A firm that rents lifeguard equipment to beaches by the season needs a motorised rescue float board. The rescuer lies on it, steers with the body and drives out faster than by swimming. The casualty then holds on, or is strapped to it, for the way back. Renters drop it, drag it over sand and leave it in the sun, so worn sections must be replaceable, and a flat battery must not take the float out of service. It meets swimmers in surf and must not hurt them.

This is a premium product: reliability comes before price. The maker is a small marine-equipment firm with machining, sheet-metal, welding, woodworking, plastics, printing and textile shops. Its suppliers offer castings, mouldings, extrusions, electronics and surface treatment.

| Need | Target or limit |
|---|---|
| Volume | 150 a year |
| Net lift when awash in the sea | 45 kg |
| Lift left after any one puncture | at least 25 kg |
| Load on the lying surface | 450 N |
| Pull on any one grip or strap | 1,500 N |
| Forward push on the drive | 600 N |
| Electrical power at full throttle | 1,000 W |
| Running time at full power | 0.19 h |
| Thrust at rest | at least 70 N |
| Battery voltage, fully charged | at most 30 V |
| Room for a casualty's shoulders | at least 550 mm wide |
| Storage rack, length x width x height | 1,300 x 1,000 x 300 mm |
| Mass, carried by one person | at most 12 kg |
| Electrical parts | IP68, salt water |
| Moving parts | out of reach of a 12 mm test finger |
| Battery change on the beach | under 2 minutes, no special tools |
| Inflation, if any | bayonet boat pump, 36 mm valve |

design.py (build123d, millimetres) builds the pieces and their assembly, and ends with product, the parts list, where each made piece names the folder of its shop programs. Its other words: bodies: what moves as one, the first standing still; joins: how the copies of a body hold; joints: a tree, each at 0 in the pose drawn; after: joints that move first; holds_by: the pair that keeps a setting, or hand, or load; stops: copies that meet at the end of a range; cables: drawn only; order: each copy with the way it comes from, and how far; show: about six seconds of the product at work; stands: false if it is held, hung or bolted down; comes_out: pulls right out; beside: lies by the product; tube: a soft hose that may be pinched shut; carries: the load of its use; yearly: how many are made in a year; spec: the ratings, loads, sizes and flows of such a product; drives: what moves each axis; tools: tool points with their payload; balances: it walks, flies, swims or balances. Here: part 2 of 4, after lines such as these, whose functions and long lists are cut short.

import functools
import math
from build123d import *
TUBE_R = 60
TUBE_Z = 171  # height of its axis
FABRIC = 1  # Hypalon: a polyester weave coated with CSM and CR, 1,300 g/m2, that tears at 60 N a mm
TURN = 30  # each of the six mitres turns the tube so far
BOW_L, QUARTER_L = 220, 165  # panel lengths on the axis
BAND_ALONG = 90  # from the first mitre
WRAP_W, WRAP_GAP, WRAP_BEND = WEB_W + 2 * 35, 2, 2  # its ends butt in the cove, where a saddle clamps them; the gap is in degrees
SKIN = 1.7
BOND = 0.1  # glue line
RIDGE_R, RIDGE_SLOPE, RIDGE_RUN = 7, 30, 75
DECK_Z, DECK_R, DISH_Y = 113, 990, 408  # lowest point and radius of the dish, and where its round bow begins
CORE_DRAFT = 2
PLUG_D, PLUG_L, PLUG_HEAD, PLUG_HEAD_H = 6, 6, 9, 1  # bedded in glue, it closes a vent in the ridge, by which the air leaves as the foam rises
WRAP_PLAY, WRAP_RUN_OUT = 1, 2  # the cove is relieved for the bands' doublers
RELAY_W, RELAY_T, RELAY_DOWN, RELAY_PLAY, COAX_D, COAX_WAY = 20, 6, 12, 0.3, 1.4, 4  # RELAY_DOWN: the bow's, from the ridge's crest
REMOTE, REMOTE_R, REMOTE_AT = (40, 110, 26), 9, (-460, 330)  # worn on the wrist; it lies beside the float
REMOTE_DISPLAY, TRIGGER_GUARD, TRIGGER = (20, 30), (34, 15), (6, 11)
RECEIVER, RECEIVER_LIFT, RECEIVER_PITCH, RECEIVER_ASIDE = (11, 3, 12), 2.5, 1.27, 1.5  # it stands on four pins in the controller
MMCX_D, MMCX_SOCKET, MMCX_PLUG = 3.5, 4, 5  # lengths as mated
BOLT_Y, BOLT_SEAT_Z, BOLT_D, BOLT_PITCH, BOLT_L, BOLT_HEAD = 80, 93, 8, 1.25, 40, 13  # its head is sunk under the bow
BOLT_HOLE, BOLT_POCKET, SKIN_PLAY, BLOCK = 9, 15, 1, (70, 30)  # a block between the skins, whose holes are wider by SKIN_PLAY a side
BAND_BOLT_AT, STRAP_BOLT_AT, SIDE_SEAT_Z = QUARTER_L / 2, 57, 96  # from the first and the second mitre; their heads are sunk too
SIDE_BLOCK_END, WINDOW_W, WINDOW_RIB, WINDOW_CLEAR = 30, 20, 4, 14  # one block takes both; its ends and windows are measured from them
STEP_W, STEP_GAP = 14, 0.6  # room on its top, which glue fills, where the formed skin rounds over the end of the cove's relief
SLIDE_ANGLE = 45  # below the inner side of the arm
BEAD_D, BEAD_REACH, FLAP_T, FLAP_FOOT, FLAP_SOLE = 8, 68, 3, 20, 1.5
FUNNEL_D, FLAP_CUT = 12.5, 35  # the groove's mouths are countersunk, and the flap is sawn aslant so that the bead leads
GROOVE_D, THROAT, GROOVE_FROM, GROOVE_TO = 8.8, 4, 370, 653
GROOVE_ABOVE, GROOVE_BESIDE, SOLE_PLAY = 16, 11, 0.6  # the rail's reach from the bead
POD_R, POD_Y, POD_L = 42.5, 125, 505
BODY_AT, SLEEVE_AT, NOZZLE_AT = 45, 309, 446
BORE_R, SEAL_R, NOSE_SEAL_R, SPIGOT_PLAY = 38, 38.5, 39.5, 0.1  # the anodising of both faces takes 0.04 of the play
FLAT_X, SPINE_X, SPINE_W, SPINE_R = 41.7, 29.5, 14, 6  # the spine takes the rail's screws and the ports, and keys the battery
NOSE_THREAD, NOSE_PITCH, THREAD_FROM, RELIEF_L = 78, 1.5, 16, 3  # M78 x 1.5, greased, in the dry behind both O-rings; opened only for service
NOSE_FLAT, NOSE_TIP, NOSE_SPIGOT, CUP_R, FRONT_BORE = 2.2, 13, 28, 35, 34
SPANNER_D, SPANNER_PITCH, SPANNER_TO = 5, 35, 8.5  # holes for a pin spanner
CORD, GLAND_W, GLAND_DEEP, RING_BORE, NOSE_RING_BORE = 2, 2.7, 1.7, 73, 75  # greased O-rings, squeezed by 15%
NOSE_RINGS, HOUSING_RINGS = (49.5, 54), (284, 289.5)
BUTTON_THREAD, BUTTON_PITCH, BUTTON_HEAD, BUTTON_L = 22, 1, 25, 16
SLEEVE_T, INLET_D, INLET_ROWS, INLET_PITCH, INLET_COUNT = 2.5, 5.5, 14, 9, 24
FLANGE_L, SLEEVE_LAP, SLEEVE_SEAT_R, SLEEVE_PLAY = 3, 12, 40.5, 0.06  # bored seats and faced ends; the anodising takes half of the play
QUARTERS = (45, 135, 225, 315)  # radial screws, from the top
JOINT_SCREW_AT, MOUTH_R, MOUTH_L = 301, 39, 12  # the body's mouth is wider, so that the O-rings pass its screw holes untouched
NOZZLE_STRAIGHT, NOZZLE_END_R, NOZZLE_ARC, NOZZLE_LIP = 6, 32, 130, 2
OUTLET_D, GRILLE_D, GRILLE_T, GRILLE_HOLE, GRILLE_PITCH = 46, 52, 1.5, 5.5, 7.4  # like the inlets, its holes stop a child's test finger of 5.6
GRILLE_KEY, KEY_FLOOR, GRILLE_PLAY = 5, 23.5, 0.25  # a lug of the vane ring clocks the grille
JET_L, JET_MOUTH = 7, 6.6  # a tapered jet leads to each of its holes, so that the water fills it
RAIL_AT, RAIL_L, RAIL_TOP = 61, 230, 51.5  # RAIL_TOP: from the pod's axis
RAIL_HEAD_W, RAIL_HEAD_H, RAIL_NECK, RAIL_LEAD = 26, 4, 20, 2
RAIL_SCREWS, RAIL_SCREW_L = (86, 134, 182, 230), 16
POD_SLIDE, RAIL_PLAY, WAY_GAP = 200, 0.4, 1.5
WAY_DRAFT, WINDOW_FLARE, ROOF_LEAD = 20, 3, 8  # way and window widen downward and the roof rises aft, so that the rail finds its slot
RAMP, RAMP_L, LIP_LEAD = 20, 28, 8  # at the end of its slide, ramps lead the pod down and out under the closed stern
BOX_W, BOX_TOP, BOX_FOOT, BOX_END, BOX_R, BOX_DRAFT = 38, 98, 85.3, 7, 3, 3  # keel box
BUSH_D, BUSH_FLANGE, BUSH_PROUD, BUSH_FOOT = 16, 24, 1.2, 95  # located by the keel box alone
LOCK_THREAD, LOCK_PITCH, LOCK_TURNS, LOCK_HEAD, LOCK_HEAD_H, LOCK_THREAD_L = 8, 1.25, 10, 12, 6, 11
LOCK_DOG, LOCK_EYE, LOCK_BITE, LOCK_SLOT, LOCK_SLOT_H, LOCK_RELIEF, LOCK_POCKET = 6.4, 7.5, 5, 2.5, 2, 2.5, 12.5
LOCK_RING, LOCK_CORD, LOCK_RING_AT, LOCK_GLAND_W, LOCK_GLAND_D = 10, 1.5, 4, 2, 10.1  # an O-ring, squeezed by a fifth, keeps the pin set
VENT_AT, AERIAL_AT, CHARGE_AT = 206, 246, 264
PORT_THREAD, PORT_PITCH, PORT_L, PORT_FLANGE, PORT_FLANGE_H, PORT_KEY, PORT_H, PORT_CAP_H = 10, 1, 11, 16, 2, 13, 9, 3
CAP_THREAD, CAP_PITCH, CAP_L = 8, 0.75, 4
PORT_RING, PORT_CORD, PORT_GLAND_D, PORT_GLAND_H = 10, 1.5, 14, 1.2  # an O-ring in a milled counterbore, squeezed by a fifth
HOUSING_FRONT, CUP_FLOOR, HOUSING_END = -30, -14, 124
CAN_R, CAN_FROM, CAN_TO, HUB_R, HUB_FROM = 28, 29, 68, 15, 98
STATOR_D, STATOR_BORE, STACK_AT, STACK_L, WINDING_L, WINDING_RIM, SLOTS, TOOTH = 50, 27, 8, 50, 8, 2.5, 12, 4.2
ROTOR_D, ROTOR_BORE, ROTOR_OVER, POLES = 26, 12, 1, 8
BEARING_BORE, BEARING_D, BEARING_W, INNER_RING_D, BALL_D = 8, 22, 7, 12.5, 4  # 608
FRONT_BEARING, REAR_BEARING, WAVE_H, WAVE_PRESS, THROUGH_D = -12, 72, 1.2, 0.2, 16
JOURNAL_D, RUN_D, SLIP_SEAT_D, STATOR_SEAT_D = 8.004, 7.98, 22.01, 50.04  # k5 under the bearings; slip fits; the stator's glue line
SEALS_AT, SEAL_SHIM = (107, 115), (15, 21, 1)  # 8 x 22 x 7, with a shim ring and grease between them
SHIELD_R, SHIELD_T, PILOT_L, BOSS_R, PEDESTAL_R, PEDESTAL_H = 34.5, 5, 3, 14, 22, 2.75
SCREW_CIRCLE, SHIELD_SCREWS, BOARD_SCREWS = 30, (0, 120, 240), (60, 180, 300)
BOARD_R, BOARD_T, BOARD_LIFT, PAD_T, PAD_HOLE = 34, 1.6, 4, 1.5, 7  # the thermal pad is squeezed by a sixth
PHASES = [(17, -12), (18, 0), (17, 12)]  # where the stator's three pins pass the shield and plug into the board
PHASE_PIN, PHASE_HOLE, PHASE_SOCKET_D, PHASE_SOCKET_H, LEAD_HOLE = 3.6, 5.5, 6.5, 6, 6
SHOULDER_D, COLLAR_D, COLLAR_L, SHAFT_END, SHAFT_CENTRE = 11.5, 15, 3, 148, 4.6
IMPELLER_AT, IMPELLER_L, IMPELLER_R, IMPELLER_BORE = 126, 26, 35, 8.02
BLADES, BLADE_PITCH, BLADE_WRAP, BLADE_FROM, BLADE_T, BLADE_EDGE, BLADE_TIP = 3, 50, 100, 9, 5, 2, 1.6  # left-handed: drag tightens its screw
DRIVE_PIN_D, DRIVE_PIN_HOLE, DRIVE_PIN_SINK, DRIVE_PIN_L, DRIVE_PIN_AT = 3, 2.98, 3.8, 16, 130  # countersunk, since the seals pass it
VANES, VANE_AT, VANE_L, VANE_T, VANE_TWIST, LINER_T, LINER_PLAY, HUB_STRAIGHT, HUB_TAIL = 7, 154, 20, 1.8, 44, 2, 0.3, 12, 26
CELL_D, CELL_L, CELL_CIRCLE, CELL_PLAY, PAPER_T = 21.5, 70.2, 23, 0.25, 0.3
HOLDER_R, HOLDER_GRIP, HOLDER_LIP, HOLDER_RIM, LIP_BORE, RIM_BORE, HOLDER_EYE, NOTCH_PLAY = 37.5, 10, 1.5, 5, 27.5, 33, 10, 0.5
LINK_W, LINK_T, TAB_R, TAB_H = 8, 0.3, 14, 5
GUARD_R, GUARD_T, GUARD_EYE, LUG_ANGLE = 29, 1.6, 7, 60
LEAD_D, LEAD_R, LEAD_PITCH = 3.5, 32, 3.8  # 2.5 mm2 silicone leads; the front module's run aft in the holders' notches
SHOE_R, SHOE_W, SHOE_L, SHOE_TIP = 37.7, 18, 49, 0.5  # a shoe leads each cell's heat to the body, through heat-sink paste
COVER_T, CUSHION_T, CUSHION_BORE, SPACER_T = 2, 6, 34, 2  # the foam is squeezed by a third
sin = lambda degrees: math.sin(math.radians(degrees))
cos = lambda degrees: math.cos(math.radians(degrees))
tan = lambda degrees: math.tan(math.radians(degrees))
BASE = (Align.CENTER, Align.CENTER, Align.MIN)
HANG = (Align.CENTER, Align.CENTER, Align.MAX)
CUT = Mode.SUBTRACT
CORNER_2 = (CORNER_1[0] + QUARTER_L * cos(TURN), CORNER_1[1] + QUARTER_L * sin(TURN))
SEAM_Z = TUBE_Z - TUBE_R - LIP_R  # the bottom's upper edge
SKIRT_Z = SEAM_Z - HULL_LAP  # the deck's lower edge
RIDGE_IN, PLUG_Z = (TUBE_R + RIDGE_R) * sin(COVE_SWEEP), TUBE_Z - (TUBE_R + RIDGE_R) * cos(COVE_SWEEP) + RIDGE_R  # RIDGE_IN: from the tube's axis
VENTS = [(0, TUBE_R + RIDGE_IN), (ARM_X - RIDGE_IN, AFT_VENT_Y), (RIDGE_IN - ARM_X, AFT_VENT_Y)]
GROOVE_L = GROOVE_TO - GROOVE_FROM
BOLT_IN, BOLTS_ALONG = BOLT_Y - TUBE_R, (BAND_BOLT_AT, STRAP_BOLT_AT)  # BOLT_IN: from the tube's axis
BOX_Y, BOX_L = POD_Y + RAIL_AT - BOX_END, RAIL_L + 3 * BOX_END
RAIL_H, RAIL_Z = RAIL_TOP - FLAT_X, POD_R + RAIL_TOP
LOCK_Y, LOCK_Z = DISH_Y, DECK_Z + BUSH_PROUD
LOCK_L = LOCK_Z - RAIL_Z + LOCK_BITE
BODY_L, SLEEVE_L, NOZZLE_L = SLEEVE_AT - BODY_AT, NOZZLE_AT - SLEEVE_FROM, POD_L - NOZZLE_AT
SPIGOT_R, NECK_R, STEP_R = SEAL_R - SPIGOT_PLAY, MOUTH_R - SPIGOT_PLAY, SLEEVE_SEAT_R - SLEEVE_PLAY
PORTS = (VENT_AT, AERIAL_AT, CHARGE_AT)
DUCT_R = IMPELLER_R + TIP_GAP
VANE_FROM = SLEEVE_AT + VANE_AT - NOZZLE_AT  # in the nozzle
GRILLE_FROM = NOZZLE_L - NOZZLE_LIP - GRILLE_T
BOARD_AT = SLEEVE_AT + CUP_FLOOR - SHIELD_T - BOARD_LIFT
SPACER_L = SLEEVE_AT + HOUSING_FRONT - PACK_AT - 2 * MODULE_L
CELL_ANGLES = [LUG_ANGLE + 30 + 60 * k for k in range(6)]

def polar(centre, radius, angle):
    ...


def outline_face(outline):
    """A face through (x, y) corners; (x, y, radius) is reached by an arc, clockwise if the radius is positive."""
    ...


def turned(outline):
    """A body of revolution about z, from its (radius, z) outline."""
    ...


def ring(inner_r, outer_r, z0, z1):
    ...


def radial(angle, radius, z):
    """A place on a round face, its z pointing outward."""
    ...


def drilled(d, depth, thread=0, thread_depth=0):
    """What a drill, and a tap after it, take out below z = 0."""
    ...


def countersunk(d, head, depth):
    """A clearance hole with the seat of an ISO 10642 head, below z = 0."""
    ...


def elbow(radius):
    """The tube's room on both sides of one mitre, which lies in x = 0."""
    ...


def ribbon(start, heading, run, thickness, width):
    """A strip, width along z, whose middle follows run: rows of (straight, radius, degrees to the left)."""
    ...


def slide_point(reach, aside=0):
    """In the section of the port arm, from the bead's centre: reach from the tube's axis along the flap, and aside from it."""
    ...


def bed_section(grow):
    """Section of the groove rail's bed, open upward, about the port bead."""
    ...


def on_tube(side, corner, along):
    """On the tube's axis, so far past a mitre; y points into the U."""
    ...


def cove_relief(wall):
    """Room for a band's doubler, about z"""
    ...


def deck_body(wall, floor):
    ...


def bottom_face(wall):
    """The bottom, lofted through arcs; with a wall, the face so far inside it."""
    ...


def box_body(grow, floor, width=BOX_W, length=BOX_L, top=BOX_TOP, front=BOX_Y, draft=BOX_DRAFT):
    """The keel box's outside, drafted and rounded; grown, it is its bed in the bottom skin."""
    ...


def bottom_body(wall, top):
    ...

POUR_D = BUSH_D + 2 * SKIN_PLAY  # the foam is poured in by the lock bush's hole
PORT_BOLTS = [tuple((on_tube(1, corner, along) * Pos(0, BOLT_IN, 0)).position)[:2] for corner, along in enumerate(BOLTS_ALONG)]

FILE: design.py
BOLT_SEATS = [(0, BOLT_Y, BOLT_SEAT_Z), *[(side * x, y, SIDE_SEAT_Z) for side in (1, -1) for x, y in PORT_BOLTS]]
DECK_HOLES = [(0, LOCK_Y, DECK_Z, POUR_D), *[(x, y, DECK_Z, BOLT_HOLE + 2 * SKIN_PLAY) for x, y, _ in BOLT_SEATS],
              *[(x, y, PLUG_Z - SKIN, PLUG_D) for x, y in VENTS]]
BOTTOM_HOLES = [(0, LOCK_Y, POUR_D), *[(x, y, BOLT_POCKET + 2 * SKIN_PLAY) for x, y, _ in BOLT_SEATS]]


def make_deck_skin():
    with BuildPart() as skin:
        add(deck_body(0, SKIRT_Z - 5))
        add(deck_body(SKIN, SKIRT_Z - 10), mode=CUT)
        split(bisect_by=Plane.XY.offset(SKIRT_Z), keep=Keep.TOP)
        for x, y, z, d in DECK_HOLES:
            with Locations((x, y, z)):
                Cylinder(d / 2, 2 * RIDGE_R, mode=CUT)
    return skin.part


def make_bottom_skin():
    with BuildPart() as skin:
        add(bottom_body(0, SEAM_Z + 5))
        add(bottom_body(SKIN, SEAM_Z + 10), mode=CUT)
        split(bisect_by=Plane.XY.offset(SEAM_Z), keep=Keep.BOTTOM)
        for x, y, d in BOTTOM_HOLES:
            with Locations((x, y, SEAM_Z)):
                Cylinder(d / 2, TUBE_R, align=HANG, mode=CUT)
    return skin.part


def block_body():
    """The bow block's sides, run on through both skins."""
    with BuildPart() as block:
        with BuildSketch(Plane.XY.offset(BOLT_SEAT_Z - TUBE_R / 2)):
            with Locations((0, BOLT_Y)):
                SlotOverall(*BLOCK)
        extrude(amount=TUBE_R, taper=CORE_DRAFT)
    return block.part


def make_bow_block():
    with BuildPart() as block:
        add(block_body())
        extrude(bottom_face(SKIN + BOND), amount=TUBE_R, dir=(0, 0, 1), mode=Mode.INTERSECT)
        with Locations((0, TUBE_R, TUBE_Z)):
            Cylinder(TUBE_R + SKIN + BOND, BOW_L, rotation=(0, 90, 0), mode=CUT)
        with Locations((0, BOLT_Y, BOLT_SEAT_Z)):
            Cylinder(BOLT_HOLE / 2, TUBE_R, align=BASE, mode=CUT)
            Cylinder(BOLT_POCKET / 2, TUBE_R, align=HANG, mode=CUT)
    return block.part


ELBOW = polar(CORNER_2, BOLT_IN / cos(TURN / 2), 90 + 1.5 * TURN)  # the port block bends here, under the second mitre
LEGS = [(math.dist(ELBOW, bolt), heading) for bolt, heading in zip(PORT_BOLTS, (180 + TURN, 2 * TURN))]  # from there to each bolt


def leg_slots(start, past, width):
    """A slot along each leg of the port block, from so far off its bend to so far past its bolt."""
    with BuildSketch() as slots:
        for reach, heading in LEGS:
            with Locations(polar(ELBOW, (start + reach + past) / 2, heading)):
                SlotOverall(reach + past - start, width, rotation=heading)
    return slots.sketch


def side_block_body(side):
    """A side block's sides, run on through both skins."""
    with BuildPart() as block:
        with BuildSketch(Plane.XY.offset(BOLT_SEAT_Z - TUBE_R / 2)):
            add(leg_slots(-BLOCK[1] / 2, SIDE_BLOCK_END, BLOCK[1]))
        extrude(amount=TUBE_R, taper=CORE_DRAFT)
        if side < 0:
            mirror(about=Plane.YZ, mode=Mode.REPLACE)
    return block.part


def make_port_block():
    with BuildPart() as block:  # dyed like the hull; the skins close its two windows
        add(side_block_body(1))
        extrude(bottom_face(SKIN + BOND), amount=TUBE_R, dir=(0, 0, 1), mode=Mode.INTERSECT)
        with Locations(mitre(1, 1)):
            add(elbow(TUBE_R + SKIN + BOND), mode=CUT)
        with Locations(on_tube(1, 0, BAND_ALONG) * Rot(0, 90, 0)):
            add(cove_relief(SKIN + BOND), mode=CUT)
            with Locations((0, 0, WRAP_W / 2 + WRAP_PLAY)):
                Cylinder(TUBE_R + FABRIC + SKIN + STEP_GAP, STEP_W, mode=CUT)
        extrude(leg_slots(WINDOW_RIB / 2, -WINDOW_CLEAR, WINDOW_W), amount=TUBE_Z, dir=(0, 0, 1), mode=CUT)
        with Locations(*[(x, y, SIDE_SEAT_Z) for x, y in PORT_BOLTS]):
            Cylinder(BOLT_HOLE / 2, TUBE_R, align=BASE, mode=CUT)
            Cylinder(BOLT_POCKET / 2, TUBE_R, align=HANG, mode=CUT)
    return block.part


def make_starboard_block():
    with BuildPart() as block:
        add(make_port_block())
        mirror(about=Plane.YZ, mode=Mode.REPLACE)
    return block.part


def core_half(side):
    """The room between the skins, above (1) or below (-1) the bottom's upper edge."""
    with BuildPart() as half:
        add(deck_body(SKIN, SKIRT_Z - 10) if side > 0 else bottom_body(SKIN, SEAM_Z + 10))
        split(bisect_by=Plane.XY.offset(SEAM_Z), keep=Keep.TOP if side > 0 else Keep.BOTTOM)
    return half.part


def pour_stopper():
    """It shuts the pour hole once the charge is in, and keeps room for the lock bush. The vents stay open."""
    top, length = POUR_D / 2 - BOND, DECK_Z - BOX_TOP
    with BuildPart() as stopper:
        with Locations((0, LOCK_Y, BOX_TOP)):
            Cone(top - length * tan(CORE_DRAFT), top, length, align=BASE)
    return stopper.part


CREST = polar((TUBE_R + RIDGE_IN, PLUG_Z - RIDGE_R), RIDGE_R - SKIN, 90 - RIDGE_SLOPE)  # y and z where the bow's slope begins, inside the skin
PICK_UP_TILT = math.degrees(math.asin((DISH_Y - POD_Y - AERIAL_AT) / (DECK_R + SKIN)))  # of the dish, over the pod's aerial
RELAYS = [Pos(0, *polar(CREST, RELAY_DOWN, -RIDGE_SLOPE)) * Rot(-RIDGE_SLOPE, 0, 0),
          Pos(0, DISH_Y, DECK_Z + DECK_R) * Rot(-PICK_UP_TILT, 0, 0) * Pos(0, 0, -DECK_R - SKIN)]


def under_deck(depth):
    """On the centre plane and so far under the skin: (y, z) of the bow's crest, and of the knee where its slope meets the dish."""
    crest, radius = polar(CREST, -depth, 90 - RIDGE_SLOPE), DECK_R + SKIN + depth
    aft, up = DISH_Y - crest[0], DECK_Z + DECK_R - crest[1]
    along = aft * cos(RIDGE_SLOPE) - up * sin(RIDGE_SLOPE)
    return crest, polar(crest, along + math.sqrt(along**2 + radius**2 - aft**2 - up**2), -RIDGE_SLOPE)


def relay_room():
    """The two aerials and their lead are taped under the deck and foamed in; their room is drawn as an open channel"""
    depth, side = RELAY_T + RELAY_PLAY, RELAY_W + 2 * RELAY_PLAY
    (crest, knee), ends = under_deck(depth), [(place * Pos(0, 0, -RELAY_T / 2)).position.Y for place in RELAYS]
    floor = [crest, knee, (DISH_Y, DECK_Z - SKIN - depth, -DECK_R - SKIN - depth), (DISH_Y, TUBE_Z), (crest[0], TUBE_Z)]
    with BuildPart() as room:
        for y, width, length, z in ((ends[0], side, side + 1, knee[1]), (ends[1], side, side + 1, BOX_TOP),
                                    (sum(ends) / 2, COAX_WAY, ends[1] - ends[0], BOX_TOP)):
            with BuildSketch(Plane.XY.offset(z)):
                with Locations((0, y)):
                    Rectangle(width, length)
            extrude(amount=PLUG_Z - z, taper=-CORE_DRAFT / 2)
        extrude(Plane.YZ * outline_face(floor), amount=side, both=True, mode=Mode.INTERSECT)
    return room.part


def make_relay_aerial():
    with BuildPart() as aerial:  # its adhesive face is z = 0
        Box(RELAY_W, RELAY_W, RELAY_T, align=HANG)
        fillet(aerial.edges().filter_by(Axis.Z), RELAY_T / 2)
    return aerial.part


def make_hand_remote():
    width, length, height = REMOTE
    with BuildPart() as remote:
        Box(width, length, height, align=BASE)
        fillet(remote.edges(), REMOTE_R)
        with Locations((0, length / 4, height)):
            Box(*REMOTE_DISPLAY, 0.5, align=HANG, mode=CUT)
        with BuildSketch(Plane.YZ):
            with Locations((-length / 5, height / 2)):
                SlotOverall(*TRIGGER_GUARD)
                with Locations((0, (TRIGGER_GUARD[1] - TRIGGER[1]) / 2 + 1)):
                    Rectangle(*TRIGGER, mode=CUT)
        extrude(amount=width, both=True, mode=CUT)
    return remote.part


def make_hull_plug():
    r, head = PLUG_D / 2 - 0.03, PLUG_HEAD / 2
    return turned([(0, -PLUG_L), (r - 0.5, -PLUG_L), (r, 1 - PLUG_L), (r, 0), (head, 0), (head - PLUG_HEAD_H, PLUG_HEAD_H), (0, PLUG_HEAD_H)])


def make_core():
    with BuildPart() as core:  # foamed in place, so that it backs both skins and their lap everywhere
        add(core_half(1))
        add(core_half(-1))
        add([block_body(), side_block_body(1), side_block_body(-1)], mode=CUT)
        add(pour_stopper(), mode=CUT)
        add(relay_room(), mode=CUT)
        with Locations(*[(x, y, PLUG_Z) for x, y in VENTS]):
            add(drilled(PLUG_D, PLUG_L + 1), mode=CUT)  # the cured foam is drilled out of the vents for their plugs
    return core.part


def groove_section():
    with BuildSketch() as section:
        add(bed_section(-BOND))
        with Locations((GROOVE_BESIDE, GROOVE_ABOVE)):
            Rectangle(TUBE_R, TUBE_R, align=Align.MAX, mode=Mode.INTERSECT)
        with Locations(slide_point(0)):
            Circle(TUBE_R + FLAP_SOLE + SOLE_PLAY, mode=CUT)
        Circle(GROOVE_D / 2, mode=CUT)
        with Locations(slide_point(TUBE_R)):
            Rectangle(2 * (BEAD_REACH - TUBE_R), THROAT, rotation=SLIDE_ANGLE, mode=CUT)
    return section.sketch


GROOVE_MOUTHS = [Rot(turn, 0, 0) * Pos(0, 0, GROOVE_L / 2) for turn in (0, 180)]


def make_groove_rail():
    with BuildPart() as rail:
        extrude(groove_section(), amount=GROOVE_L / 2, both=True)
        with Locations(*GROOVE_MOUTHS):
            add(countersunk(GROOVE_D - 1, FUNNEL_D, GROOVE_D), mode=CUT)
    return rail.part


def make_keel_box():
    """T-slot, closed ahead, where the thrust bears; its window and mouth are flared"""
    front, aft, wide = BOX_Y + BOX_END, BOX_Y + BOX_L + 1, RAIL_HEAD_W / 2 + RAIL_PLAY
    roof, lips, neck = RAIL_Z + RAIL_PLAY, RAIL_Z - RAIL_HEAD_H - RAIL_PLAY, RAIL_NECK / 2 + RAIL_PLAY
    throat, gate = aft - 2 * BOX_END, front + POD_SLIDE + LIP_LEAD + 0.5
    whole = lambda half: [*half, *[(-x, y) for x, y in half[::-1]]]
    with BuildPart() as mouth:
        with BuildSketch(Plane.XY.offset(BOX_FOOT)):
            Polygon(*whole([(wide, throat), (wide + RAIL_LEAD, aft)]), align=None)
        extrude(amount=BOX_TOP - BOX_FOOT)
        split(bisect_by=Plane((0, throat, roof), z_dir=(0, -sin(ROOF_LEAD), cos(ROOF_LEAD))), keep=Keep.BOTTOM)
    with BuildPart() as box:
        add(box_body(0, BOX_FOOT))
        add(mouth.part, mode=CUT)
        for half, top in (([(wide, front), (wide, throat)], roof),
                          ([(neck, front), (neck, gate - 2), (neck + 1, gate), (wide, gate), (wide, throat)], BOX_FOOT)):
            with BuildSketch(Plane.XY.offset(lips)):
                Polygon(*whole(half), align=None)
            extrude(amount=top - lips, mode=CUT)
        with BuildSketch(Plane.XZ.offset(-aft)):
            Polygon(*whole([(wide + WINDOW_FLARE, BOX_FOOT), (wide, lips)]), align=None)
        extrude(amount=aft - gate, mode=CUT)
        with BuildSketch(Plane.YZ):
            Polygon((gate - LIP_LEAD, lips), (gate, lips - LIP_LEAD * tan(RAMP)), (gate, lips), align=None)
        extrude(amount=wide, both=True, mode=CUT)
        with Locations((0, LOCK_Y, BOX_TOP)):
            Cylinder(BUSH_D / 2, 10, mode=CUT)
    return box.part


BUSH_L = LOCK_Z - BUSH_FOOT
BUSH_OUTSIDE = [(BUSH_D / 2 - 0.6, -BUSH_L), (BUSH_D / 2 - BOND, 0.5 - BUSH_L), (BUSH_D / 2 - BOND, -BUSH_PROUD), (BUSH_FLANGE / 2, -BUSH_PROUD),
                (BUSH_FLANGE / 2, -0.7), (BUSH_FLANGE / 2 - 0.7, 0)]
BUSH_POCKET = [(LOCK_POCKET / 2 + 0.5, 0), (LOCK_POCKET / 2, -1), (LOCK_POCKET / 2, -LOCK_HEAD_H), (LOCK_THREAD / 2, -LOCK_HEAD_H)]


def make_lock_bush():
    return turned([(LOCK_THREAD / 2, -BUSH_L), *BUSH_OUTSIDE, *BUSH_POCKET])


LOCK_THREAD_END = -LOCK_HEAD_H - LOCK_THREAD_L
LOCK_OUTSIDE = [(LOCK_DOG / 2 - 1, -LOCK_L), (LOCK_DOG / 2, 1 - LOCK_L), (LOCK_DOG / 2, LOCK_THREAD_END - 0.8), (LOCK_THREAD / 2, LOCK_THREAD_END),
                (LOCK_THREAD / 2, -LOCK_HEAD_H), (LOCK_HEAD / 2, -LOCK_HEAD_H), (LOCK_HEAD / 2, -0.4), (LOCK_HEAD / 2 - 0.4, 0)]


def make_lock_pin():
    with BuildPart() as pin:  # turned by a coin, flush with its bush
        add(turned([(0, -LOCK_L), *LOCK_OUTSIDE, (0, 0)]))
        add(ring(LOCK_DOG / 2, LOCK_HEAD, -LOCK_HEAD_H - LOCK_RELIEF, -LOCK_HEAD_H), mode=CUT)
        add(ring(LOCK_GLAND_D / 2, LOCK_HEAD, -LOCK_RING_AT - LOCK_GLAND_W / 2, LOCK_GLAND_W / 2 - LOCK_RING_AT), mode=CUT)
        Box(2 * LOCK_HEAD, LOCK_SLOT, LOCK_SLOT_H, align=HANG, mode=CUT)
    return pin.part


def o_ring(bore, cord):
    with BuildPart() as seal:
        Torus((bore + cord) / 2, cord / 2)
    return seal.part


def make_lock_ring():
    return o_ring(LOCK_RING, LOCK_CORD)


# ================================================================ pod: z runs aft along its axis, x is up
M3_BLIND = (2.5, 11, 3, 9)  # drill, its depth, thread, its depth
M4_BLIND = (3.3, 9.5, 4, 8)
M4_SPINE = (3.3, 8.8, 4, 7.5)
M3_SEAT, M4_SEAT = (3.4, 6.8), (4.5, 9)  # clearance hole and countersink for ISO 10642


def gland(z, bore_r):
    return ring(bore_r - GLAND_DEEP, POD_R, z - GLAND_W / 2, z + GLAND_W / 2)


NOSE_END, NOSE_THREAD_AT, NOSE_SPIGOT_R = BODY_AT + NOSE_SPIGOT, BODY_AT + THREAD_FROM, NOSE_SEAL_R - SPIGOT_PLAY
NOSE_DOME = [(math.sqrt(POD_R**2 - (POD_R - NOSE_FLAT) ** 2), NOSE_FLAT), (POD_R, POD_R, -POD_R), (POD_R, BODY_AT - 0.3)]
NOSE_SPIGOT_OUTSIDE = [(POD_R - 0.3, BODY_AT), (NOSE_SPIGOT_R, BODY_AT), (NOSE_SPIGOT_R, NOSE_THREAD_AT - RELIEF_L - 1),
                       (NOSE_THREAD / 2, NOSE_THREAD_AT - RELIEF_L), (NOSE_THREAD / 2, NOSE_END - 1), (NOSE_THREAD / 2 - 1, NOSE_END)]
NOSE_INSIDE = [(CUP_R, NOSE_END), (CUP_R, POD_R), (math.sqrt(CUP_R**2 - (POD_R - NOSE_TIP) ** 2), NOSE_TIP, CUP_R), (BUTTON_THREAD / 2, NOSE_TIP)]
NOSE_RELIEF_R = NOSE_THREAD / 2 - 1.2
SPANNER_HOLES = [Location((0, side * SPANNER_PITCH / 2, NOSE_FLAT), (180, 0, 0)) for side in (1, -1)]


def make_nose():
    with BuildPart() as nose:
        add(turned([(BUTTON_THREAD / 2, NOSE_FLAT), *NOSE_DOME, *NOSE_SPIGOT_OUTSIDE, *NOSE_INSIDE]))
        add(ring(NOSE_RELIEF_R, POD_R + 1, NOSE_THREAD_AT - RELIEF_L, NOSE_THREAD_AT), mode=CUT)
        for z in NOSE_RINGS:
            add(gland(z, NOSE_SEAL_R), mode=CUT)
        with Locations(*SPANNER_HOLES):
            add(drilled(SPANNER_D, SPANNER_TO - NOSE_FLAT), mode=CUT)
    return nose.part


def spine_section(grow):
    with BuildSketch() as spine:
        with Locations((SPINE_X - grow, 0)):
            RectangleRounded(2 * SPINE_W, SPINE_W + 2 * grow, SPINE_R + grow, align=(Align.MIN, Align.CENTER))
    return spine.sketch


def body_section():
    with BuildSketch() as section:
        Circle(POD_R)
        Circle(BORE_R, mode=CUT)
        add(spine_section(0))
        with Locations((FLAT_X, 0)):
            Rectangle(POD_R, POD_R, align=(Align.MIN, Align.CENTER), mode=CUT)
    return section.sketch


BODY_RELIEF_R, BODY_CREST_R = NOSE_THREAD / 2 + 0.3, NOSE_THREAD / 2 - 0.541 * NOSE_PITCH
BODY_MOUTH = [(NOSE_SEAL_R + 0.6, 0), (NOSE_SEAL_R, 1.5), (NOSE_SEAL_R, THREAD_FROM - 0.5), (NOSE_THREAD / 2, THREAD_FROM)]
BODY_FRONT = [*BODY_MOUTH, (NOSE_THREAD / 2, NOSE_SPIGOT), (BODY_RELIEF_R, NOSE_SPIGOT), (BODY_RELIEF_R, NOSE_SPIGOT + RELIEF_L),
              (BODY_CREST_R, NOSE_SPIGOT + RELIEF_L), (BODY_CREST_R, FRONT_BORE)]
BODY_REAR = [(MOUTH_R + 0.5, BODY_L), (MOUTH_R, BODY_L - 1), (MOUTH_R, BODY_L - MOUTH_L), (SEAL_R, BODY_L - MOUTH_L - 2),
             (SEAL_R, BODY_L + HOUSING_FRONT - 1)]


def make_body():
    with BuildPart() as body:
        extrude(body_section(), amount=BODY_L)
        for bore in (BODY_FRONT, BODY_REAR):
            add(turned([(0, bore[0][1]), *bore, (0, bore[-1][1])]), mode=CUT)
        with Locations(*[radial(0, FLAT_X, z - BODY_AT) for z in RAIL_SCREWS]):
            add(drilled(*M4_SPINE), mode=CUT)
        with Locations(*[radial(0, FLAT_X, z - BODY_AT) for z in PORTS]):
            CounterBoreHole(PORT_THREAD / 2, PORT_GLAND_D / 2, PORT_GLAND_H, FLAT_X - SPINE_X + 1)
        with Locations(*[radial(a, POD_R, JOINT_SCREW_AT - BODY_AT) for a in QUARTERS]):
            add(countersunk(*M4_SEAT, 6), mode=CUT)
    return body.part


RAIL_PORT_D, LOCK_X = PORT_FLANGE + 0.5, LOCK_Y - POD_Y - RAIL_AT


def rail_plan(width):
    """Anticlockwise from the aft end; the head's front corners lead in."""
    side = [(RAIL_L, width / 2), *([(2 * RAIL_LEAD, width / 2), (0, width / 2 - RAIL_LEAD)] if width > RAIL_NECK else [(0, width / 2)])]
    return [(RAIL_L, -width / 2), *side, *[(x, -y) for x, y in side[:0:-1]]]


def make_rail():
    with BuildPart() as rail:  # x runs aft, its top is z = 0
        for width, depth in ((RAIL_HEAD_W, RAIL_HEAD_H), (RAIL_NECK, RAIL_H)):
            with BuildSketch():
                Polygon(*rail_plan(width), align=None)
            extrude(amount=-depth)
        with Locations(*[(z - RAIL_AT, 0, 0) for z in RAIL_SCREWS]):
            add(countersunk(*M4_SEAT, RAIL_H), mode=CUT)
        with Locations(*[(z - RAIL_AT, 0, 0) for z in PORTS]):
            Cylinder(RAIL_PORT_D / 2, RAIL_H, align=HANG, mode=CUT)
        with Locations((LOCK_X, 0, 0)):
            add(countersunk(LOCK_EYE, LOCK_EYE + 1, RAIL_H), mode=CUT)
        with BuildSketch(Plane.XZ):
            Polygon((0, 0), (0, -RAIL_LEAD), (RAIL_LEAD, 0), align=None)
        extrude(amount=RAIL_HEAD_W, both=True, mode=CUT)
    return rail.part


STACK_END, WINDING_R = STACK_AT + STACK_L, STATOR_D / 2 - WINDING_RIM
SEAT_END = REAR_BEARING + BEARING_W + WAVE_H
HOUSING_SPIGOT = [(SPIGOT_R - 0.6, HOUSING_FRONT), (SPIGOT_R, HOUSING_FRONT + 1), (SPIGOT_R, -MOUTH_L), (NECK_R, 1 - MOUTH_L), (NECK_R, 0),
                  (POD_R - 0.3, 0), (POD_R, 0.3)]
HOUSING_CAN = [(POD_R, FLANGE_L), (STEP_R, FLANGE_L), (STEP_R, FLANGE_L + SLEEVE_LAP - 0.5), (STEP_R - 0.5, FLANGE_L + SLEEVE_LAP),
               (CAN_R, CAN_FROM, 30), (CAN_R, CAN_TO), (HUB_R, HUB_FROM), (HUB_R, HOUSING_END - 0.5), (HUB_R - 0.5, HOUSING_END)]
HOUSING_SEAL_BORE = [(BEARING_D / 2 + 0.4, HOUSING_END), (BEARING_D / 2, HOUSING_END - 1), (BEARING_D / 2, SEALS_AT[0]), (THROUGH_D / 2, SEALS_AT[0])]
HOUSING_BEARING_BORE = [(BEARING_D / 2 + 0.5, REAR_BEARING - 1), (SLIP_SEAT_D / 2, REAR_BEARING - 0.5), (SLIP_SEAT_D / 2, SEAT_END),
                        (THROUGH_D / 2, SEAT_END)]
HOUSING_MOTOR_BORE = [(CUP_R, HOUSING_FRONT), (CUP_R, CUP_FLOOR), (STATOR_D / 2 + 0.5, CUP_FLOOR), (STATOR_SEAT_D / 2, CUP_FLOOR + 0.5),
                      (STATOR_SEAT_D / 2, STACK_END),
                      (WINDING_R + 1, STACK_END), (WINDING_R + 1, STACK_END + WINDING_L + 1), (WINDING_R - 3, REAR_BEARING - 1)]

def make_motor_housing():
    with BuildPart() as housing:  # stands in the inlet flow, which cools motor and controller
        add(turned([*HOUSING_SPIGOT, *HOUSING_CAN, *HOUSING_SEAL_BORE, *HOUSING_BEARING_BORE[::-1], *HOUSING_MOTOR_BORE[::-1]]))
        for z in HOUSING_RINGS:
            add(gland(z - SLEEVE_AT, SEAL_R), mode=CUT)
        with Locations(*[radial(a, NECK_R, JOINT_SCREW_AT - SLEEVE_AT) for a in QUARTERS]):
            add(drilled(*M4_BLIND), mode=CUT)
        with Locations(*[radial(a, STEP_R, FLANGE_L + SLEEVE_LAP / 2) for a in QUARTERS]):
            add(drilled(*M3_BLIND), mode=CUT)
        with Locations(*[Location((*polar((0, 0), SCREW_CIRCLE, a), CUP_FLOOR), (180, 0, 0)) for a in SHIELD_SCREWS]):
            add(drilled(*M3_BLIND), mode=CUT)
    return housing.part


BOSS_END, SHIELD_SEAT = FRONT_BEARING + BEARING_W - CUP_FLOOR, FRONT_BEARING - CUP_FLOOR
PILOT_R, SHIELD_SEAT_R = STATOR_D / 2, BEARING_D / 2 - 0.005  # the bearing seat is a light press fit
SHIELD_FRONT = [(PEDESTAL_R, -SHIELD_T - PEDESTAL_H), (PEDESTAL_R, -SHIELD_T), (SHIELD_R - 0.5, -SHIELD_T)]
SHIELD_BACK = [(SHIELD_R, 0.5 - SHIELD_T), (SHIELD_R, 0), (PILOT_R, 0), (PILOT_R, PILOT_L - 0.5), (PILOT_R - 0.5, PILOT_L), (BOSS_R, PILOT_L),
               (BOSS_R, BOSS_END)]
SHIELD_BORE = [(BEARING_D / 2 + 0.5, BOSS_END), (SHIELD_SEAT_R, BOSS_END - 0.5), (SHIELD_SEAT_R, SHIELD_SEAT), (THROUGH_D / 2, SHIELD_SEAT)]


def make_end_shield():
    with BuildPart() as shield:  # takes the thrust, and the controller's heat
        add(turned([(0, SHIELD_FRONT[0][1]), *SHIELD_FRONT, *SHIELD_BACK, *SHIELD_BORE, (THROUGH_D / 2, 0), (0, 0)]))
        with Locations(*PHASES):
            Cylinder(LEAD_HOLE / 2, 4 * SHIELD_T, mode=CUT)
        with Locations(*[Location((*polar((0, 0), SCREW_CIRCLE, a), -SHIELD_T), (180, 0, 0)) for a in SHIELD_SCREWS]):
            add(countersunk(*M3_SEAT, SHIELD_T), mode=CUT)
        with Locations(*[polar((0, 0), SCREW_CIRCLE, a) for a in BOARD_SCREWS]):
            Cylinder(1.5, SHIELD_T, align=HANG, mode=CUT)
    return shield.part


ROTOR_AT, ROTOR_END = STACK_AT - ROTOR_OVER, STACK_END + ROTOR_OVER
ROTOR_SEAT_R = ROTOR_BORE / 2 - 0.015
SHAFT_FRONT = [(BEARING_BORE / 2 - 0.5, FRONT_BEARING), (JOURNAL_D / 2, FRONT_BEARING + 0.5), (JOURNAL_D / 2, FRONT_BEARING + BEARING_W),
               (SHOULDER_D / 2, FRONT_BEARING + BEARING_W), (SHOULDER_D / 2, ROTOR_AT - COLLAR_L), (COLLAR_D / 2, ROTOR_AT - COLLAR_L)]
SHAFT_REAR = [(COLLAR_D / 2, ROTOR_AT), (ROTOR_SEAT_R, ROTOR_AT), (ROTOR_SEAT_R, ROTOR_END), (SHOULDER_D / 2, ROTOR_END + 1),
              (SHOULDER_D / 2, REAR_BEARING),
              (JOURNAL_D / 2, REAR_BEARING)]
SHAFT_RUN = [(JOURNAL_D / 2, SEAT_END), (RUN_D / 2, SEAT_END), (RUN_D / 2, SHAFT_END - 2), (BEARING_BORE / 2 - 0.5, SHAFT_END)]
SHAFT_HOLE = (3.3, 11, 4, 9)


def make_shaft():
    with BuildPart() as shaft:
        add(turned([(0, FRONT_BEARING), *SHAFT_FRONT, *SHAFT_REAR, *SHAFT_RUN, (0, SHAFT_END)]))
        with Locations((0, 0, SHAFT_END)):
            add(drilled(*SHAFT_HOLE), mode=CUT)
            Cone(0, SHAFT_CENTRE / 2, SHAFT_CENTRE / 2 / tan(30), align=HANG, mode=CUT)
        with Locations(*[radial(a, RUN_D / 2, DRIVE_PIN_AT) for a in (0, 180)]):
            add(countersunk(DRIVE_PIN_HOLE, DRIVE_PIN_SINK, RUN_D / 2), mode=CUT)
    return shaft.part


WASHER_SEAT = SHAFT_END - IMPELLER_AT  # the washer seats on the shaft; the thrust bears on the drive pin


def make_impeller():
    with BuildPart() as blade:
        for step in range(9):
            wrap, fat = BLADE_WRAP * step / 8, BLADE_EDGE + (BLADE_T - BLADE_EDGE) * sin(180 * step / 8)
            with BuildSketch(Plane.XZ.rotated((0, 0, -wrap))):
                z = BLADE_FROM + BLADE_PITCH * wrap / 360
                Polygon((HUB_R - 1, z - fat / 2), (IMPELLER_R + 1, z - BLADE_TIP / 2), (IMPELLER_R + 1, z + BLADE_TIP / 2),
                        (HUB_R - 1, z + fat / 2), align=None)
        loft()
    with BuildPart() as impeller:
        with PolarLocations(0, BLADES):
            add(blade.part)
        Cylinder(IMPELLER_R, IMPELLER_L, align=BASE, mode=Mode.INTERSECT)
        Cylinder(HUB_R, IMPELLER_L, align=BASE)
        add(turned([(0, 0), (IMPELLER_BORE / 2 + 0.5, 0), (IMPELLER_BORE / 2, 0.5), (IMPELLER_BORE / 2, WASHER_SEAT), (6.5, WASHER_SEAT),
                    (6.5, IMPELLER_L), (0, IMPELLER_L)]), mode=CUT)
        Box(DRIVE_PIN_L + 1, DRIVE_PIN_D + 0.4, DRIVE_PIN_AT + DRIVE_PIN_D / 2 - IMPELLER_AT, align=BASE, mode=CUT)
    return impeller.part


SLEEVE_SCREWS = [(a, z) for z in (SLEEVE_LAP / 2, SLEEVE_L - SLEEVE_LAP / 2) for a in QUARTERS]
SLEEVE_SEAT = [(SLEEVE_SEAT_R + 0.4, 0), (SLEEVE_SEAT_R, 0.4), (SLEEVE_SEAT_R, SLEEVE_LAP), (POD_R - SLEEVE_T, SLEEVE_LAP + 1)]
SLEEVE_SEATS = (SLEEVE_SEAT, [(r, SLEEVE_L - z) for r, z in SLEEVE_SEAT])


def inlet_holes():
    """(angle, z) of each inlet in the sleeve; its seam is on top."""
    first, step = (SLEEVE_L - (INLET_ROWS - 1) * INLET_PITCH) / 2, 360 / INLET_COUNT
    inlets = [((k + row % 2 / 2) * step, first + row * INLET_PITCH) for row in range(INLET_ROWS) for k in range(1 - row % 2, INLET_COUNT)]
    return [hole for hole in inlets if all(abs(hole[0] - a) >= step or abs(hole[1] - z) > INLET_PITCH for a, z in SLEEVE_SCREWS)]


def make_inlet_sleeve():
    with BuildPart() as sleeve:  # its seats centre the duct on the motor, and countersunk heads leave it no room to tilt
        add(turned([(POD_R, SLEEVE_L), (POD_R, 0), *SLEEVE_SEATS[0], *SLEEVE_SEATS[1][::-1]]))
        with Locations(*[radial(a, POD_R, z) for a, z in inlet_holes()]):
            Cylinder(INLET_D / 2, 4 * SLEEVE_T, mode=CUT)
        with Locations(*[radial(a, POD_R, z) for a, z in SLEEVE_SCREWS]):
            add(countersunk(*M3_SEAT, 2 * SLEEVE_T), mode=CUT)
    return sleeve.part


NOZZLE_SPIGOT = [(STEP_R - 0.6, -SLEEVE_LAP), (STEP_R, 1 - SLEEVE_LAP), (STEP_R, 0), (POD_R, 0)]
NOZZLE_TAIL = [(POD_R, NOZZLE_STRAIGHT), (NOZZLE_END_R, NOZZLE_L - 1.5, -NOZZLE_ARC), (NOZZLE_END_R - 2, NOZZLE_L, -2.2)]
NOZZLE_INSIDE = [(DUCT_R + 3.5, -SLEEVE_LAP), (DUCT_R, 3.5 - SLEEVE_LAP, 3.5), (DUCT_R, VANE_FROM + VANE_L), (GRILLE_D / 2 + GRILLE_PLAY, GRILLE_FROM - 2),
                 (GRILLE_D / 2 + GRILLE_PLAY, GRILLE_FROM + GRILLE_T),
                 (OUTLET_D / 2, GRILLE_FROM + GRILLE_T), (OUTLET_D / 2, NOZZLE_L)]
VANE_SCREW_AT = VANE_FROM + 4


def make_nozzle():
    with BuildPart() as nozzle:
        add(turned([*NOZZLE_SPIGOT, *NOZZLE_TAIL, (OUTLET_D / 2, NOZZLE_L)] + [(0, NOZZLE_L), (0, -SLEEVE_LAP)]))
        add(turned([(0, -SLEEVE_LAP), *NOZZLE_INSIDE, (0, NOZZLE_L)]), mode=CUT)
        with Locations(*[radial(a, STEP_R, -SLEEVE_LAP / 2) for a in QUARTERS]):
            Cylinder(M3_BLIND[2] / 2, 2 * SLEEVE_LAP, mode=CUT)
        with Locations(radial(0, POD_R, VANE_SCREW_AT)):
            Cylinder(M3_BLIND[2] / 2, 2 * SLEEVE_LAP, mode=CUT)
    return nozzle.part


GRILLE_HOLES = [(GRILLE_PITCH * (i + j / 2), GRILLE_PITCH * j * sin(60)) for i in range(-3, 4) for j in range(-3, 4)
                if i * i + i * j + j * j < 9]  # three rings round the middle one, without the corners of the last


def make_vane_ring():
    outer, seat, end = DUCT_R - LINER_PLAY, GRILLE_D / 2, GRILLE_FROM - VANE_FROM
    root, jets = HUB_R / 2, end - JET_L
    with BuildPart() as vane:
        for step in range(5):
            with BuildSketch(Plane.XY.offset(VANE_L * step / 4).rotated((0, 0, -VANE_TWIST * (1 - step / 4) ** 2))):
                with Locations((root, 0)):
                    Rectangle(outer - LINER_T / 2 - root, VANE_T * (2.5 - 1.5 * step / 4), align=(Align.MIN, Align.CENTER))
        loft()
    with BuildPart() as vanes:  # takes the swirl out of the water, parts it into 31 jets and holds the grille in
        add(turned([(outer - 1, 0), (outer, 0), (outer, VANE_L - 0.1), (seat, end - 2.1), (seat, end), (0, end), (0, jets), (seat, jets),
                    (outer - LINER_T, VANE_L - 1), (outer - LINER_T, 2)]))
        add(turned([(0, 0), (HUB_R, 0), (HUB_R, HUB_STRAIGHT), (3, HUB_TAIL), (0, HUB_TAIL)]))
        with PolarLocations(0, VANES, start_angle=180 + 2 * VANE_TWIST / 3):
            add(vane.part)
        add(turned([(0, 0), (HUB_R - LINER_T, 0), (HUB_R - LINER_T, HUB_STRAIGHT - 1), (2, HUB_TAIL - LINER_T), (0, HUB_TAIL - LINER_T)]), mode=CUT)
        with Locations(*[(x, y, jets) for x, y in GRILLE_HOLES]):
            Cone(JET_MOUTH / 2, GRILLE_HOLE / 2, JET_L, align=BASE, mode=CUT)
        with Locations(radial(0, outer, VANE_SCREW_AT - VANE_FROM)):
            Cylinder(M3_SEAT[0] / 2, 3 * LINER_T, mode=CUT)
        with Locations((KEY_FLOOR + LINER_PLAY, 0, end)):
            Box(2, GRILLE_KEY - 2 * LINER_PLAY, GRILLE_T - LINER_PLAY, align=(Align.MIN, Align.CENTER, Align.MIN))
    return vanes.part


def make_outlet_grille():
    with BuildPart() as grille:
        with BuildSketch():
            Circle(GRILLE_D / 2)
            with Locations(*GRILLE_HOLES):
                Circle(GRILLE_HOLE / 2, mode=CUT)
            with Locations((KEY_FLOOR, 0)):
                Rectangle(GRILLE_KEY, GRILLE_KEY, align=(Align.MIN, Align.CENTER), mode=CUT)
        extrude(amount=GRILLE_T)
    return grille.part


# ---------------------------------------------------------------- battery and controller
def make_cell_holder():
    with BuildPart() as holder:  # the cells' ends lie in z = 0
        add(turned([(HOLDER_EYE, 0), (LIP_BORE, 0), (LIP_BORE, -HOLDER_LIP), (RIM_BORE, -HOLDER_LIP), (RIM_BORE, -HOLDER_RIM),
                    (HOLDER_R - 0.7, -HOLDER_RIM), (HOLDER_R, 0.7 - HOLDER_RIM),
                    (HOLDER_R, HOLDER_GRIP - 0.7), (HOLDER_R - 0.7, HOLDER_GRIP), (HOLDER_EYE, HOLDER_GRIP)]))
        with PolarLocations(CELL_CIRCLE, 6, start_angle=30):
            Cylinder(CELL_D / 2 + CELL_PLAY, HOLDER_GRIP, align=BASE, mode=CUT)
        with BuildSketch():
            with PolarLocations(0, 6):
                add(spine_section(NOTCH_PLAY))
        extrude(amount=HOLDER_GRIP, both=True, mode=CUT)
    return holder.part


def make_cell_link():
    with BuildPart() as link:
        with BuildSketch():
            SlotCenterToCenter(CELL_CIRCLE, LINK_W)
        extrude(amount=LINK_T)
    return link.part


def terminal_tab_shape():
    bend = 1.5 * LINK_T
    return (CELL_CIRCLE + 2, LINK_T / 2), 180, [(CELL_CIRCLE + 2 - TAB_R - bend, bend, -90), (TAB_H, 0, 0)], LINK_T, LINK_W


def make_terminal_tab():
    return ribbon(*terminal_tab_shape())


def shoe_section():
    """About its cell's axis."""
    with BuildSketch() as section:
        with Locations((-CELL_CIRCLE, 0)):
            Circle(SHOE_R)
        Rectangle(CELL_D, SHOE_W, align=(Align.MIN, Align.CENTER), mode=Mode.INTERSECT)
        Circle(CELL_D / 2 + BOND, mode=CUT)
        fillet([corner for corner in section.vertices() if abs(corner.Y) > 1], SHOE_TIP)
    return section.sketch


def make_heat_shoe():
    with BuildPart() as shoe:
        extrude(shoe_section(), amount=SHOE_L / 2, both=True)
    return shoe.part


def make_battery_cover():
    spigot = HOLDER_RIM - HOLDER_LIP - 0.5
    with BuildPart() as cover:  # covers the live links, and the spine keys it; z points ahead
        add(turned([(GUARD_EYE, 0), (RIM_BORE - 2, 0), (RIM_BORE - 2, -spigot), (RIM_BORE - 0.3, -spigot), (RIM_BORE - 0.3, 0), (HOLDER_R, 0),
                    (HOLDER_R, COVER_T), (GUARD_EYE, COVER_T)]))
        extrude(spine_section(NOTCH_PLAY), amount=HOLDER_RIM, both=True, mode=CUT)
    return cover.part


def make_battery_cushion():
    return ring(CUSHION_BORE, HOLDER_R, 0, CUSHION_T)


def make_battery_spacer():
    with BuildPart() as spacer:
        add(ring(HOLDER_R - SPACER_T, HOLDER_R, 0, SPACER_L))
        extrude(spine_section(NOTCH_PLAY), amount=SPACER_L, mode=CUT)
        with Locations(*[radial(a, HOLDER_R, SPACER_L / 2) for a in range(60, 360, 60)]):
            Cylinder(SPACER_L / 3.5, 6 * SPACER_T, mode=CUT)
    return spacer.part


FEED_R, FEED_ANGLES = 26, (142, 218)  # where each module plugs in
XT60, XT60_SOCKET, XT60_PLUG, XT60_PITCH, XT60_HOLE = (15.5, 8.1), 8.5, 16, 7.2, 4.5  # lengths as mated
BUTTON_SOCKET, RECEIVER_AT, CHARGE_SOCKET = (27, 0), (26.5, 10.5), (26.5, -10.2)
JST_PH_5, JST_PH_2, JST_SOCKET, JST_PLUG = (11.9, 4.5), (5.9, 4.5), 6, 2  # the two-pin plug and the aerial's pass a port's thread
BOARD_HOLE = 3.2


def feed(angle, pole):
    return polar(polar((0, 0), FEED_R, angle), pole * XT60_PITCH / 2, angle + 90)


def make_controller():
    with BuildPart() as board:
        with BuildSketch():
            Circle(BOARD_R)
            with Locations(*[polar((0, 0), SCREW_CIRCLE, a) for a in BOARD_SCREWS]):
                Circle(BOARD_HOLE / 2, mode=CUT)
            with Locations(*PHASES):
                Circle(PHASE_HOLE / 2, mode=CUT)
            with Locations(*[feed(a, pole) for a in FEED_ANGLES for pole in (1, -1)]):
                Circle(XT60_HOLE / 2, mode=CUT)
        extrude(amount=BOARD_T)
    return board.part


def make_thermal_pad():
    with BuildPart() as sheet:
        with BuildSketch():
            Circle(PEDESTAL_R)
            with Locations(*PHASES):
                Circle(PAD_HOLE / 2, mode=CUT)
        extrude(amount=PAD_T)
    return sheet.part


# ---------------------------------------------------------------- bought for the pod
def make_cell():
    r = CELL_D / 2  # its plus end is up
    return turned([(0, 0), (r - 0.5, 0), (r, 0.5), (r, CELL_L - 5), (r - 0.6, CELL_L - 4), (r, CELL_L - 3), (r, CELL_L - 1), (r - 0.5, CELL_L - 0.5),
                   (r - 3, CELL_L - 0.5), (r - 3, CELL_L - 1), (5, CELL_L - 1), (5, CELL_L), (0, CELL_L)])


def make_cell_insulator():
    return ring(5.5, CELL_D / 2 - 0.5, 0, PAPER_T)


def make_protection_board():
    with BuildPart() as guard:
        with BuildSketch():
            Circle(GUARD_R)
            with Locations(Rot(0, 0, LUG_ANGLE) * Pos(GUARD_R, 0)):
                Rectangle(2 * (LEAD_R + 2 - GUARD_R), SPINE_W - 3)
            Circle(GUARD_EYE, mode=CUT)
            with Locations(*[Rot(0, 0, a) * Pos(TAB_R, 0) for a in (CELL_ANGLES[0], CELL_ANGLES[-1])]):
                Rectangle(LINK_T + 0.1, LINK_W + 0.2, mode=CUT)
        extrude(amount=GUARD_T)
        with Locations((0, 0, GUARD_T)):
            with PolarLocations(CELL_CIRCLE, 6, start_angle=LUG_ANGLE + 50, angular_range=110):
                Box(6, 5, 1, align=BASE)  # switching transistors
            with Locations(Rot(0, 0, LUG_ANGLE - 110) * Pos(17, 0)):
                Box(6, 9, 1.2, align=BASE)  # cell monitor
            with Locations(Rot(0, 0, LUG_ANGLE) * Pos(CELL_CIRCLE, 0)):
                Box(4, 10, 3, align=BASE)  # fuse
    return guard.part


def slot_section(grow):
    near, far = STATOR_BORE / 2 + 1.5 - grow, WINDING_R - 0.5 + grow
    half = [(x, x * tan(180 / SLOTS) - TOOTH / 2 + grow) for x in (near, far)]
    with BuildSketch() as slots:
        with PolarLocations(0, SLOTS):
            Polygon(*[(x, -y) for x, y in half], *half[::-1], align=None)
    return slots.sketch


def make_stator_stack():
    with BuildPart() as stack:
        add(ring(STATOR_BORE / 2, STATOR_D / 2, 0, STACK_L))
        extrude(slot_section(0), amount=STACK_L, mode=CUT)
        with PolarLocations(STATOR_BORE / 2, SLOTS):
            Box(4, 1.2, STACK_L, align=BASE, mode=CUT)
    return stack.part


def make_stator_winding():
    inner, edge, pin_end = STATOR_BORE / 2 + 1.5, 1.2, BOARD_AT - BOARD_T - PHASE_SOCKET_H - SLEEVE_AT - STACK_AT
    with BuildPart() as winding:  # coil heads and the wire in the slots
        add(turned([(inner, 0), (WINDING_R, 0), (WINDING_R, WINDING_L - edge), (WINDING_R - edge, WINDING_L), (inner + edge, WINDING_L),
                    (inner, WINDING_L - edge)]).moved(Pos(0, 0, STACK_L)))
        with Locations((0, 0, STACK_L + WINDING_L / 4)):
            with PolarLocations((inner + WINDING_R) / 2, SLOTS):
                Box(WINDING_R - inner + 2, 0.8, WINDING_L, align=BASE, mode=CUT)
        mirror(about=Plane.XY.offset(STACK_L / 2))
        extrude(slot_section(-0.2), amount=STACK_L)
        with Locations(*PHASES):  # the leads end in pins, potted into the coil head; the shield clocks them while the stator's glue sets
            add(turned([(0, pin_end), (PHASE_PIN / 2 - 0.8, pin_end), (PHASE_PIN / 2, pin_end + 1.5), (PHASE_PIN / 2, -1), (0, -1)]))
    return winding.part


def make_rotor():
    with BuildPart() as rotor:
        add(ring(ROTOR_BORE / 2, ROTOR_D / 2, 0, ROTOR_END - ROTOR_AT))
        with PolarLocations(ROTOR_D / 2, POLES):
            Box(5, 0.5, ROTOR_END - ROTOR_AT, align=BASE, mode=CUT)
    return rotor.part


def ball_track(play):
    with BuildPart() as track:
        with Locations((0, 0, BEARING_W / 2)):
            Torus((BEARING_BORE + BEARING_D) / 4, BALL_D / 2 + play)
    return track.part


def make_bearing_inner():
    with BuildPart() as inner:
        add(ring(BEARING_BORE / 2, INNER_RING_D / 2, 0, BEARING_W))
        add(ball_track(0.02), mode=CUT)
    return inner.part


def make_bearing_outer():
    r, bore = BEARING_D / 2, INNER_RING_D / 2 + 0.1
    with BuildPart() as outer:  # with its balls and seals
        add(turned([(bore, 0.3), (r - 2, 0.3), (r - 2, 0), (r - 0.3, 0), (r, 0.3), (r, BEARING_W - 0.3), (r - 0.3, BEARING_W), (r - 2, BEARING_W),
                    (r - 2, BEARING_W - 0.3), (bore, BEARING_W - 0.3)]))
        add(ball_track(0))
    return outer.part


def make_wave_washer():
    sheet = 0.3
    wave = (WAVE_H - sheet) / 2 + WAVE_PRESS
    edge = lambda r: Edge.make_spline([(*polar((0, 0), r, a), wave - WAVE_PRESS + wave * cos(3 * a)) for a in range(0, 360, 10)], periodic=True)
    with BuildPart() as washer:
        extrude(Face.make_surface_from_curves(edge(8.9), edge(10.8)), amount=sheet, dir=(0, 0, 1))
    return washer.part


def make_shaft_seal():
    r, h = BEARING_BORE / 2, (BEARING_D - BEARING_BORE) / 2
    case = [(0.93, 0), (1, 0.1), (1, 0.9), (0.93, 1), (0.76, 1), (0.72, 0.95), (0.72, 0.28)]
    lip = [(0.3, 0.28), (0.25, 0.42), (0.3, 0.56), (0.4, 0.66), (0.36, 0.88), (0.3, 0.95), (0.23, 0.95), (0, 0.72), (0.205, 0.28), (0.22, 0)]
    return turned([(r + a * h, b * BEARING_W) for a, b in case + lip])


def make_seal_shim():
    return ring(SEAL_SHIM[0] / 2, SEAL_SHIM[1] / 2, 0, SEAL_SHIM[2])


def make_o_ring():
    return o_ring(RING_BORE, CORD)


def make_nose_ring():
    return o_ring(NOSE_RING_BORE, CORD)


def make_port_ring():
    return o_ring(PORT_RING, PORT_CORD)


def make_nose_button():
    r = BUTTON_HEAD / 2
    return turned([(0, -NOSE_FLAT + 0.6), (r - 4, -NOSE_FLAT + 0.6), (r - 3, -NOSE_FLAT), (r - 1, -NOSE_FLAT), (r, -1), (r, 0),
                   (BUTTON_THREAD / 2, 0), (BUTTON_THREAD / 2, BUTTON_L), (0, BUTTON_L)])


def port(height, bore=0):
    """An M10 x 1 bulkhead fitting; its flange bears in z = 0."""
    with BuildPart() as fitting:
        with BuildSketch():
            RegularPolygon(PORT_KEY / 2, 6, major_radius=False)
        extrude(amount=height)
        Cylinder(PORT_FLANGE / 2, PORT_FLANGE_H, align=BASE)
        Cylinder(PORT_THREAD / 2, PORT_L, align=HANG)
        if bore:
            with Locations((0, 0, height)):
                Cylinder(bore / 2, height, align=HANG, mode=CUT)
    return fitting.part


def make_aerial():
    return port(PORT_H)


def make_battery_vent():
    with BuildPart() as vent:
        add(port(PORT_H))
        Cylinder(PORT_THREAD / 2 - 2, PORT_L, align=HANG, mode=CUT)
        with Locations((0, 0, PORT_H)):
            add(ring(PORT_THREAD / 2 - 1, PORT_THREAD / 2, -PORT_CAP_H, 0), mode=CUT)  # the gap round its poppet
    return vent.part


def make_charge_port():
    return port(PORT_H - PORT_CAP_H, CAP_THREAD)


def make_charge_cap():
    with BuildPart() as cap:  # turned by a coin
        Cylinder(PORT_KEY / 2, PORT_CAP_H, align=BASE)
        Cylinder(CAP_THREAD / 2, CAP_L, align=HANG)
        with Locations((0, 0, PORT_CAP_H)):
            Box(PORT_KEY, LOCK_SLOT, LOCK_SLOT_H, align=HANG, mode=CUT)
    return cap.part


def make_lead_bush():
    r, bore, end = LEAD_HOLE / 2 - 0.03, PHASE_PIN / 2 + 0.2, -PILOT_L - SHIELD_T - BOARD_LIFT + 1
    return turned([(bore, end), (r - 0.4, end), (r, end + 1), (r, 0), (r + 0.5, 0), (r + 0.5, 1), (bore + 0.8, 1), (bore, 0)])


def make_phase_socket():
    bore, shank, body = PHASE_PIN / 2, PHASE_HOLE / 2 - 0.05, PHASE_SOCKET_D / 2
    return turned([(bore + 0.5, -BOARD_T), (shank, -BOARD_T), (shank, 0), (body, 0), (body, PHASE_SOCKET_H), (bore, PHASE_SOCKET_H), (bore, 1 - BOARD_T)])


def make_board_spacer():
    return ring(BOARD_HOLE / 2, 3, 0, BOARD_LIFT)


def keyed(length, width, height):
    with BuildPart() as shell:
        with BuildSketch() as outline:
            Rectangle(length, width)
            chamfer(outline.vertices().group_by(Axis.X)[0], width / 4)
        extrude(amount=height)
    return shell.part


def make_battery_socket():
    return keyed(*XT60, XT60_SOCKET)


def make_battery_plug():
    return keyed(*XT60, XT60_PLUG)


def wire_plug(length, width):
    return keyed(length - 1, width - 1, JST_PLUG)


def make_signal_socket():
    return keyed(*JST_PH_5, JST_SOCKET)


def make_signal_plug():
    return wire_plug(*JST_PH_5)


def make_charge_socket():
    return keyed(*JST_PH_2, JST_SOCKET)


def make_charge_plug():
    return wire_plug(*JST_PH_2)


def make_receiver():
    with BuildPart() as receiver:
        Box(4 * RECEIVER_PITCH, RECEIVER[1] - 1, RECEIVER_LIFT, align=BASE)  # its pin header
        with Locations((RECEIVER_ASIDE, 0, RECEIVER_LIFT)):
            Box(*RECEIVER, align=BASE)
    return receiver.part


def make_aerial_socket():
    return turned([(0, 0), (MMCX_D / 2, 0), (MMCX_D / 2, MMCX_SOCKET), (0, MMCX_SOCKET)])
